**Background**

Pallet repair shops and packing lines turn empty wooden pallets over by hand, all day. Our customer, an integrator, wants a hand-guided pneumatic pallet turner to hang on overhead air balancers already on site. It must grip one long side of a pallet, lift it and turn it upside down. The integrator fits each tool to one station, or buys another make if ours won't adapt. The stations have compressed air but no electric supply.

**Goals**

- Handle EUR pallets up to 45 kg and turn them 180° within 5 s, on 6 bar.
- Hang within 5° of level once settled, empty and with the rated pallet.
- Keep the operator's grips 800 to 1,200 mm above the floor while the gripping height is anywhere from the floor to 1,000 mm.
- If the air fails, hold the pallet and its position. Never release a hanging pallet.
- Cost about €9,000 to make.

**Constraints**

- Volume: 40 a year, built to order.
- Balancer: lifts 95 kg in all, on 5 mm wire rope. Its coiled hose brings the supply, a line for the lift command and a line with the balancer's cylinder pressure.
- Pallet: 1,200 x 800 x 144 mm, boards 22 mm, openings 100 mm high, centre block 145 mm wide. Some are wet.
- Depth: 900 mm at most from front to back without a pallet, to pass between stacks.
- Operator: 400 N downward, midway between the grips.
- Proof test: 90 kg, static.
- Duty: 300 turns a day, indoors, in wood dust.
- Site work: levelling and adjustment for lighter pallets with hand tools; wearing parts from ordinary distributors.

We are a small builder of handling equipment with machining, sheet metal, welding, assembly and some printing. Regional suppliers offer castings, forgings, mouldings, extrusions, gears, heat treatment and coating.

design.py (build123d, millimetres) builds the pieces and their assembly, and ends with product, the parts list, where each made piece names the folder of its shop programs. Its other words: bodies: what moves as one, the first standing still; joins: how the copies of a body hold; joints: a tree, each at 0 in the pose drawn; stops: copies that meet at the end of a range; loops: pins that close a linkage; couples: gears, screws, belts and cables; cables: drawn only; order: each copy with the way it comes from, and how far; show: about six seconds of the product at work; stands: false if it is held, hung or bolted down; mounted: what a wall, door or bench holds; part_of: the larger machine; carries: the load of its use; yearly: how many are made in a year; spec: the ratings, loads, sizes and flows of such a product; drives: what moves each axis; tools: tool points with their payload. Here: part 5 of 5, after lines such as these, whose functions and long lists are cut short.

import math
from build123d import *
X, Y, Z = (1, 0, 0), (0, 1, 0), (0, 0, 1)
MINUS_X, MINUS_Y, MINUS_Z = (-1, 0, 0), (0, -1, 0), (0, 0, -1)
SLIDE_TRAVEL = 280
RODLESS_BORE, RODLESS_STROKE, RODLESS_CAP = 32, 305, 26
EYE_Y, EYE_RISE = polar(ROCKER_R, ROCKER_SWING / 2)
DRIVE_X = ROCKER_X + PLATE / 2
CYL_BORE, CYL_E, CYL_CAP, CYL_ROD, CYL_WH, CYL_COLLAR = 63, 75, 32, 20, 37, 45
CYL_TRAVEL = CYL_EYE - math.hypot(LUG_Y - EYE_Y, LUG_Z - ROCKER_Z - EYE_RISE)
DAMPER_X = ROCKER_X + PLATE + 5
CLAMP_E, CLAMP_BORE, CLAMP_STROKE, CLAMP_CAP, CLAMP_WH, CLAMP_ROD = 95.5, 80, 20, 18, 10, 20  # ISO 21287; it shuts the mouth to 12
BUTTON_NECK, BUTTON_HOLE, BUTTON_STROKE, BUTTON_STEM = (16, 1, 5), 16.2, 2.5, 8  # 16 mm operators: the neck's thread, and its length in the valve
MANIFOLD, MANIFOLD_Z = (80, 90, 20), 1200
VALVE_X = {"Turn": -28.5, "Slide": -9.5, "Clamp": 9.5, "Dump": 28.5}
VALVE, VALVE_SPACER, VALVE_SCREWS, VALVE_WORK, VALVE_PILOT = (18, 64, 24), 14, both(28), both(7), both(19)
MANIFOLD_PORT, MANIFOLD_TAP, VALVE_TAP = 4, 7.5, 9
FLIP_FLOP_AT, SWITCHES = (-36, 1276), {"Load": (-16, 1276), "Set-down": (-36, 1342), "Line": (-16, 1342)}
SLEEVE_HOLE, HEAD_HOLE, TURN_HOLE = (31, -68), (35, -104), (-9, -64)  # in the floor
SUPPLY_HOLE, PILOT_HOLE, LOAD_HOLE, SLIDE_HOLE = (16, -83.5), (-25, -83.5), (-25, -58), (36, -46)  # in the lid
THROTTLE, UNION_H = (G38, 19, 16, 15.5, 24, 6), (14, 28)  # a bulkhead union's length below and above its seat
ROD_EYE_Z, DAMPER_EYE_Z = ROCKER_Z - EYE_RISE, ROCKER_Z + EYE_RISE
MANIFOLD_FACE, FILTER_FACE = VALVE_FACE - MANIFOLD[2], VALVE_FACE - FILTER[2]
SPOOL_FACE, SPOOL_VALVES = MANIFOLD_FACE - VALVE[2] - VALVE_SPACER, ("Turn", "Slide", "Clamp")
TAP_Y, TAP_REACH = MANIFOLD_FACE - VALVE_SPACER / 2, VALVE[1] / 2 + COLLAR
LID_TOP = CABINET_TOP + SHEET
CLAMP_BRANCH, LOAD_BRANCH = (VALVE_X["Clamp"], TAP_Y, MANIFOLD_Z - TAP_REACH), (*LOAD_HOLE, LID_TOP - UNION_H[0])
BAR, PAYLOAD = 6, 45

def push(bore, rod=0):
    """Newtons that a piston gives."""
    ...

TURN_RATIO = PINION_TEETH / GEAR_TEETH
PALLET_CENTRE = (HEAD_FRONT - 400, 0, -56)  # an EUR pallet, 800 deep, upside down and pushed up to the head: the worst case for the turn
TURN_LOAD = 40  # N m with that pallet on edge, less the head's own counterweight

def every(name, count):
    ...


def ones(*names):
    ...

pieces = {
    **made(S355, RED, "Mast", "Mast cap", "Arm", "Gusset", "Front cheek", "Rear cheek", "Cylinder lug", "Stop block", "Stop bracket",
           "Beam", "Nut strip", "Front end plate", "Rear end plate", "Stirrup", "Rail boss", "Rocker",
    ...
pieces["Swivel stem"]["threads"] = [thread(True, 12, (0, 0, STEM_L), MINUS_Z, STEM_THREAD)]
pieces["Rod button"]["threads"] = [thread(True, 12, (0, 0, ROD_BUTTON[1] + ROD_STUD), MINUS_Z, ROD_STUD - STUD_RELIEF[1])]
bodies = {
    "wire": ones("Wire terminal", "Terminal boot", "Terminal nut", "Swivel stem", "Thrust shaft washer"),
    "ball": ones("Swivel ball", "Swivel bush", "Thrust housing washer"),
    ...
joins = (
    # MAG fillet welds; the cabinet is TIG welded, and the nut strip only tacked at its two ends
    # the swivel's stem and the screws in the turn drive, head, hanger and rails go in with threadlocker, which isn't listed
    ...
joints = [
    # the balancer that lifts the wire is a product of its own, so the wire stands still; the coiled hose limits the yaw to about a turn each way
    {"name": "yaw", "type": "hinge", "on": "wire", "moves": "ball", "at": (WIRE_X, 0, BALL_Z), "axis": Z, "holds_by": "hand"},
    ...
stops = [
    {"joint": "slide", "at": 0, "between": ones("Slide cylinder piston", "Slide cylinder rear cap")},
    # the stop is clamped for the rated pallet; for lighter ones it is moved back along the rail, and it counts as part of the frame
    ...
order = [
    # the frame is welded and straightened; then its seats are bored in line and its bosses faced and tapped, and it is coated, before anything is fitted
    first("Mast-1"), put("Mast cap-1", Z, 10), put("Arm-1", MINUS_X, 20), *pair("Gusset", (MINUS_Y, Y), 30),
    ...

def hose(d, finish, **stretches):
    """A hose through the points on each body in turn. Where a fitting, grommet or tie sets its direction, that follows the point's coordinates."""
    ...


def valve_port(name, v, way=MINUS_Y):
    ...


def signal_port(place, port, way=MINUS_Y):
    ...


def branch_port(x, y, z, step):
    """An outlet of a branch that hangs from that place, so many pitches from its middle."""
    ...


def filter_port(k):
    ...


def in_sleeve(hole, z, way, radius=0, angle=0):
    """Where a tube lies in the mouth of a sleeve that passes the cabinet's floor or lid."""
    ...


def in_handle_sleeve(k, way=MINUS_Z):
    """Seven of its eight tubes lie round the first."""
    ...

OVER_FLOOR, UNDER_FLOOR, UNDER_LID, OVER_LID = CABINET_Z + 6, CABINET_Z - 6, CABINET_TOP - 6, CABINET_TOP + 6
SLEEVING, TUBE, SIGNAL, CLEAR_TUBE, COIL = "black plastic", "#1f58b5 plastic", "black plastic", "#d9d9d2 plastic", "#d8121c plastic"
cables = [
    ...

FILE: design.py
    hose(4, TUBE, frame=[filter_port(1), (28, -109, 1271), (29, -108, 1263), (38, -69, 1142), in_handle_sleeve(7)]),
    # working lines
    hose(6, TUBE, frame=[valve_port("Turn", VALVE_WORK[0]), (-9, -118, 1187), (21, -108, 1171), (22, -106, 1170), (-11, -65, 1129),
         in_sleeve(TURN_HOLE, OVER_FLOOR, MINUS_Z, 3, 180)]),
    hose(6, TUBE, frame=[valve_port("Turn", VALVE_WORK[1]), (-17, -116, 1198), (2, -120, 1194), (24, -113, 1187), (30, -103, 1179),
         in_sleeve(TURN_HOLE, OVER_FLOOR, MINUS_Z, 3, 0)]),
    hose(6, TUBE, frame=[valve_port("Clamp", VALVE_WORK[0]), (25, -119, 1169), (27, -118, 1162), in_sleeve(HEAD_HOLE, OVER_FLOOR, MINUS_Z, 3, 180)]),
    hose(6, TUBE, frame=[valve_port("Clamp", VALVE_WORK[1]), (30, -119, 1190), (38, -119, 1177), in_sleeve(HEAD_HOLE, OVER_FLOOR, MINUS_Z, 3, 0)]),
    hose(6, TUBE, frame=[valve_port("Slide", VALVE_WORK[0]), (25, -118, 1256), (35, -108, 1284), (40, -87, 1320), in_sleeve(SLIDE_HOLE, UNDER_LID, Z, 3, 0)]),
    hose(6, TUBE, frame=[valve_port("Slide", VALVE_WORK[1]), (-21, -119, 1284), (-9, -98, 1345), (10, -78, 1377), in_sleeve(SLIDE_HOLE, UNDER_LID, Z, 3, 180)]),
    # stop, grip and lift
    hose(4, SIGNAL, frame=[valve_port("Dump", VALVE_PILOT[0]), (18, -99, 1163), (19, -99, 1157), in_handle_sleeve(5)]),
    hose(4, SIGNAL, frame=[valve_port("Clamp", VALVE_PILOT[0]), (9, -109, 1165), (9, -109, 1164), in_handle_sleeve(4)]),
    hose(4, SIGNAL, frame=[(*PILOT_HOLE, LID_TOP - UNION_H[0], MINUS_Z), (32, -90, 1261), (42, -79, 1169), in_handle_sleeve(6)]),
    # release, through two pressure switches
    hose(4, SIGNAL, frame=[signal_port(SWITCHES["Set-down"], "in"), (28, -89, 1229), (38, -77, 1198), (35, -63, 1127), in_handle_sleeve(1)]),
    hose(4, SIGNAL, frame=[signal_port(SWITCHES["Set-down"], "out"), (-34, -118, 1349), (-24, -121, 1344), (-13, -116, 1339), signal_port(SWITCHES["Line"], "in", Y)]),
    hose(4, SIGNAL, frame=[signal_port(SWITCHES["Line"], "out"), (-13, -93, 1336), (-7, -113, 1303), valve_port("Clamp", VALVE_PILOT[1], Y)]),
    # turn: from the clamp line to its button, and back through the flip-flop
    hose(4, SIGNAL, frame=[branch_port(*CLAMP_BRANCH, 0.5), (3, -107, 1121), (11, -105, 1181), in_handle_sleeve(3)]),
    hose(4, SIGNAL, frame=[signal_port(FLIP_FLOP_AT, "in"), (-31, -79, 1273), (26, -101, 1228), (31, -67, 1146), in_handle_sleeve(2)]),
    hose(4, SIGNAL, frame=[signal_port(FLIP_FLOP_AT, "out"), (-30, -117, 1245), (-30, -117, 1244), valve_port("Turn", VALVE_PILOT[1], Y)]),
    hose(4, SIGNAL, frame=[signal_port(FLIP_FLOP_AT, "third"), (-33, -120, 1222), (-32, -121, 1214), valve_port("Turn", VALVE_PILOT[0], Y)]),
    # slide: out from the clamp line through the load switch, home from the line that opens the jaws
    hose(4, SIGNAL, frame=[branch_port(*CLAMP_BRANCH, -0.5), (-7, -81, 1115), (-16, -101, 1125), (-24, -119, 1168),
         (-23, -117, 1212), signal_port(SWITCHES["Load"], "in", Y)]),
    hose(4, SIGNAL, frame=[signal_port(SWITCHES["Load"], "out"), (-13, -115, 1256), (-12, -117, 1246), valve_port("Slide", VALVE_PILOT[1], Y)]),
    hose(4, SIGNAL, frame=[(VALVE_X["Clamp"], TAP_Y, MANIFOLD_Z + TAP_REACH, Z), (8, -71, 1264), (5, -97, 1264), (-4, -119, 1229),
         valve_port("Slide", VALVE_PILOT[0], Y)]),
    # the load line to the three pressure switches
    hose(4, SIGNAL, frame=[branch_port(*LOAD_BRANCH, -1), (-42, -74, 1346), (-41, -73, 1342), signal_port(SWITCHES["Set-down"], "third", Y)]),
    hose(4, SIGNAL, frame=[branch_port(*LOAD_BRANCH, 0), (-20, -74, 1346), (-19, -73, 1342), signal_port(SWITCHES["Line"], "third", Y)]),

    hose(4, SIGNAL, frame=[branch_port(*LOAD_BRANCH, 1), (-6, -86, 1295), (-8, -84, 1284), signal_port(SWITCHES["Load"], "third", Y)]),
]

product = {
    "name": "Pneumatic pallet turner",
    "yearly": 40,
    "pieces": pieces,
    "bodies": bodies,
    "joins": joins,
    "joints": joints,
    "stops": stops,
    "loops": [{"between": ["turn rod", "rocker"], "at": (DRIVE_X, -EYE_Y, ROD_EYE_Z), "axis": X},
              {"between": ["damper rod", "rocker"], "at": (DAMPER_X, EYE_Y, DAMPER_EYE_Z), "axis": X}],
    "couples": [{"follows": "turn", "drive": "rocker", "ratio": -1 / TURN_RATIO, "between": ones("Pinion shaft", "Rocker gear")}],
    "drives": [{"joint": "slide", "by": ones("Slide cylinder barrel", "Slide cylinder piston"), "rated": round(0.85 * push(RODLESS_BORE)), "peak": round(push(RODLESS_BORE)), "speed": 150},
               {"joint": "cylinder stroke", "by": ones("Turn cylinder barrel", "Turn cylinder rod"), "rated": round(push(CYL_BORE, CYL_ROD)), "peak": round(push(CYL_BORE)), "speed": 29},
               *[{"joint": f"{name} clamp", "by": [f"Clamp cylinder body-{k}", f"Clamp cylinder rod-{k}"], "rated": round(0.8 * push(CLAMP_BORE)), "peak": round(push(CLAMP_BORE)), "speed": 40}
                 for k, name in ((1, "left"), (2, "right"))]],
    "tools": [{"on": "Fork-1", "at": PALLET_CENTRE, "payload_kg": PAYLOAD}],  # the pallet lies on both forks, and its centre far ahead of their tips
    "cables": cables,
    "order": order,
    "show": [{"move": {"grip button": BUTTON_STROKE, "left clamp": CLAMP_STROKE, "right clamp": CLAMP_STROKE}, "seconds": 0.6},
             {"move": {"grip button": 0, "slide": SLIDE_TRAVEL, "brake button": BUTTON_STROKE, "handle": 180}, "seconds": 1.9},
             {"move": {"brake button": 0, "turn button": BUTTON_STROKE}, "seconds": 0.2},
             {"move": {"cylinder stroke": CYL_TRAVEL, "yaw": 35}, "seconds": 4},
             {"move": {"turn button": 0, "release button": BUTTON_STROKE, "left clamp": 0, "right clamp": 0}, "seconds": 0.6},
             {"move": {"release button": 0, "slide": 0}, "seconds": 1.9}],
    "carries": [{"on": every("Fork", 2), "newtons": round(9.81 * PAYLOAD)}],
    "stands": False,
    "mounted": ["Wire terminal-1"],
    "part_of": "overhead air balancer",
    "spec": {"grams": 50000,
             "loads": [{"on": "Head wall-1", "newtons": round(9.81 * PAYLOAD), "way": MINUS_Z, "at": PALLET_CENTRE}, {"in": "Manifold-1", "bar": 7},
                       {"on": "Striker-1", "newtons": round(push(RODLESS_BORE)), "way": X},
                       {"on": "Bar sleeve-1", "newtons": 400, "way": MINUS_Z}],
             "work": [{"drive": "cylinder stroke", "by": "fluid", "out": "turn", "travel": 180, "newtons": round(1000 * TURN_LOAD), "rated": round(push(CYL_BORE, CYL_ROD))}],
             "flows": [{"of": "air", "bar": 7, "bore": MANIFOLD_PORT, "in": (VALVE_X["Dump"], MANIFOLD_FACE + 2, MANIFOLD_Z), "out": (VALVE_X[name], MANIFOLD_FACE + 2, MANIFOLD_Z)}
                       for name in SPOOL_VALVES]},
}
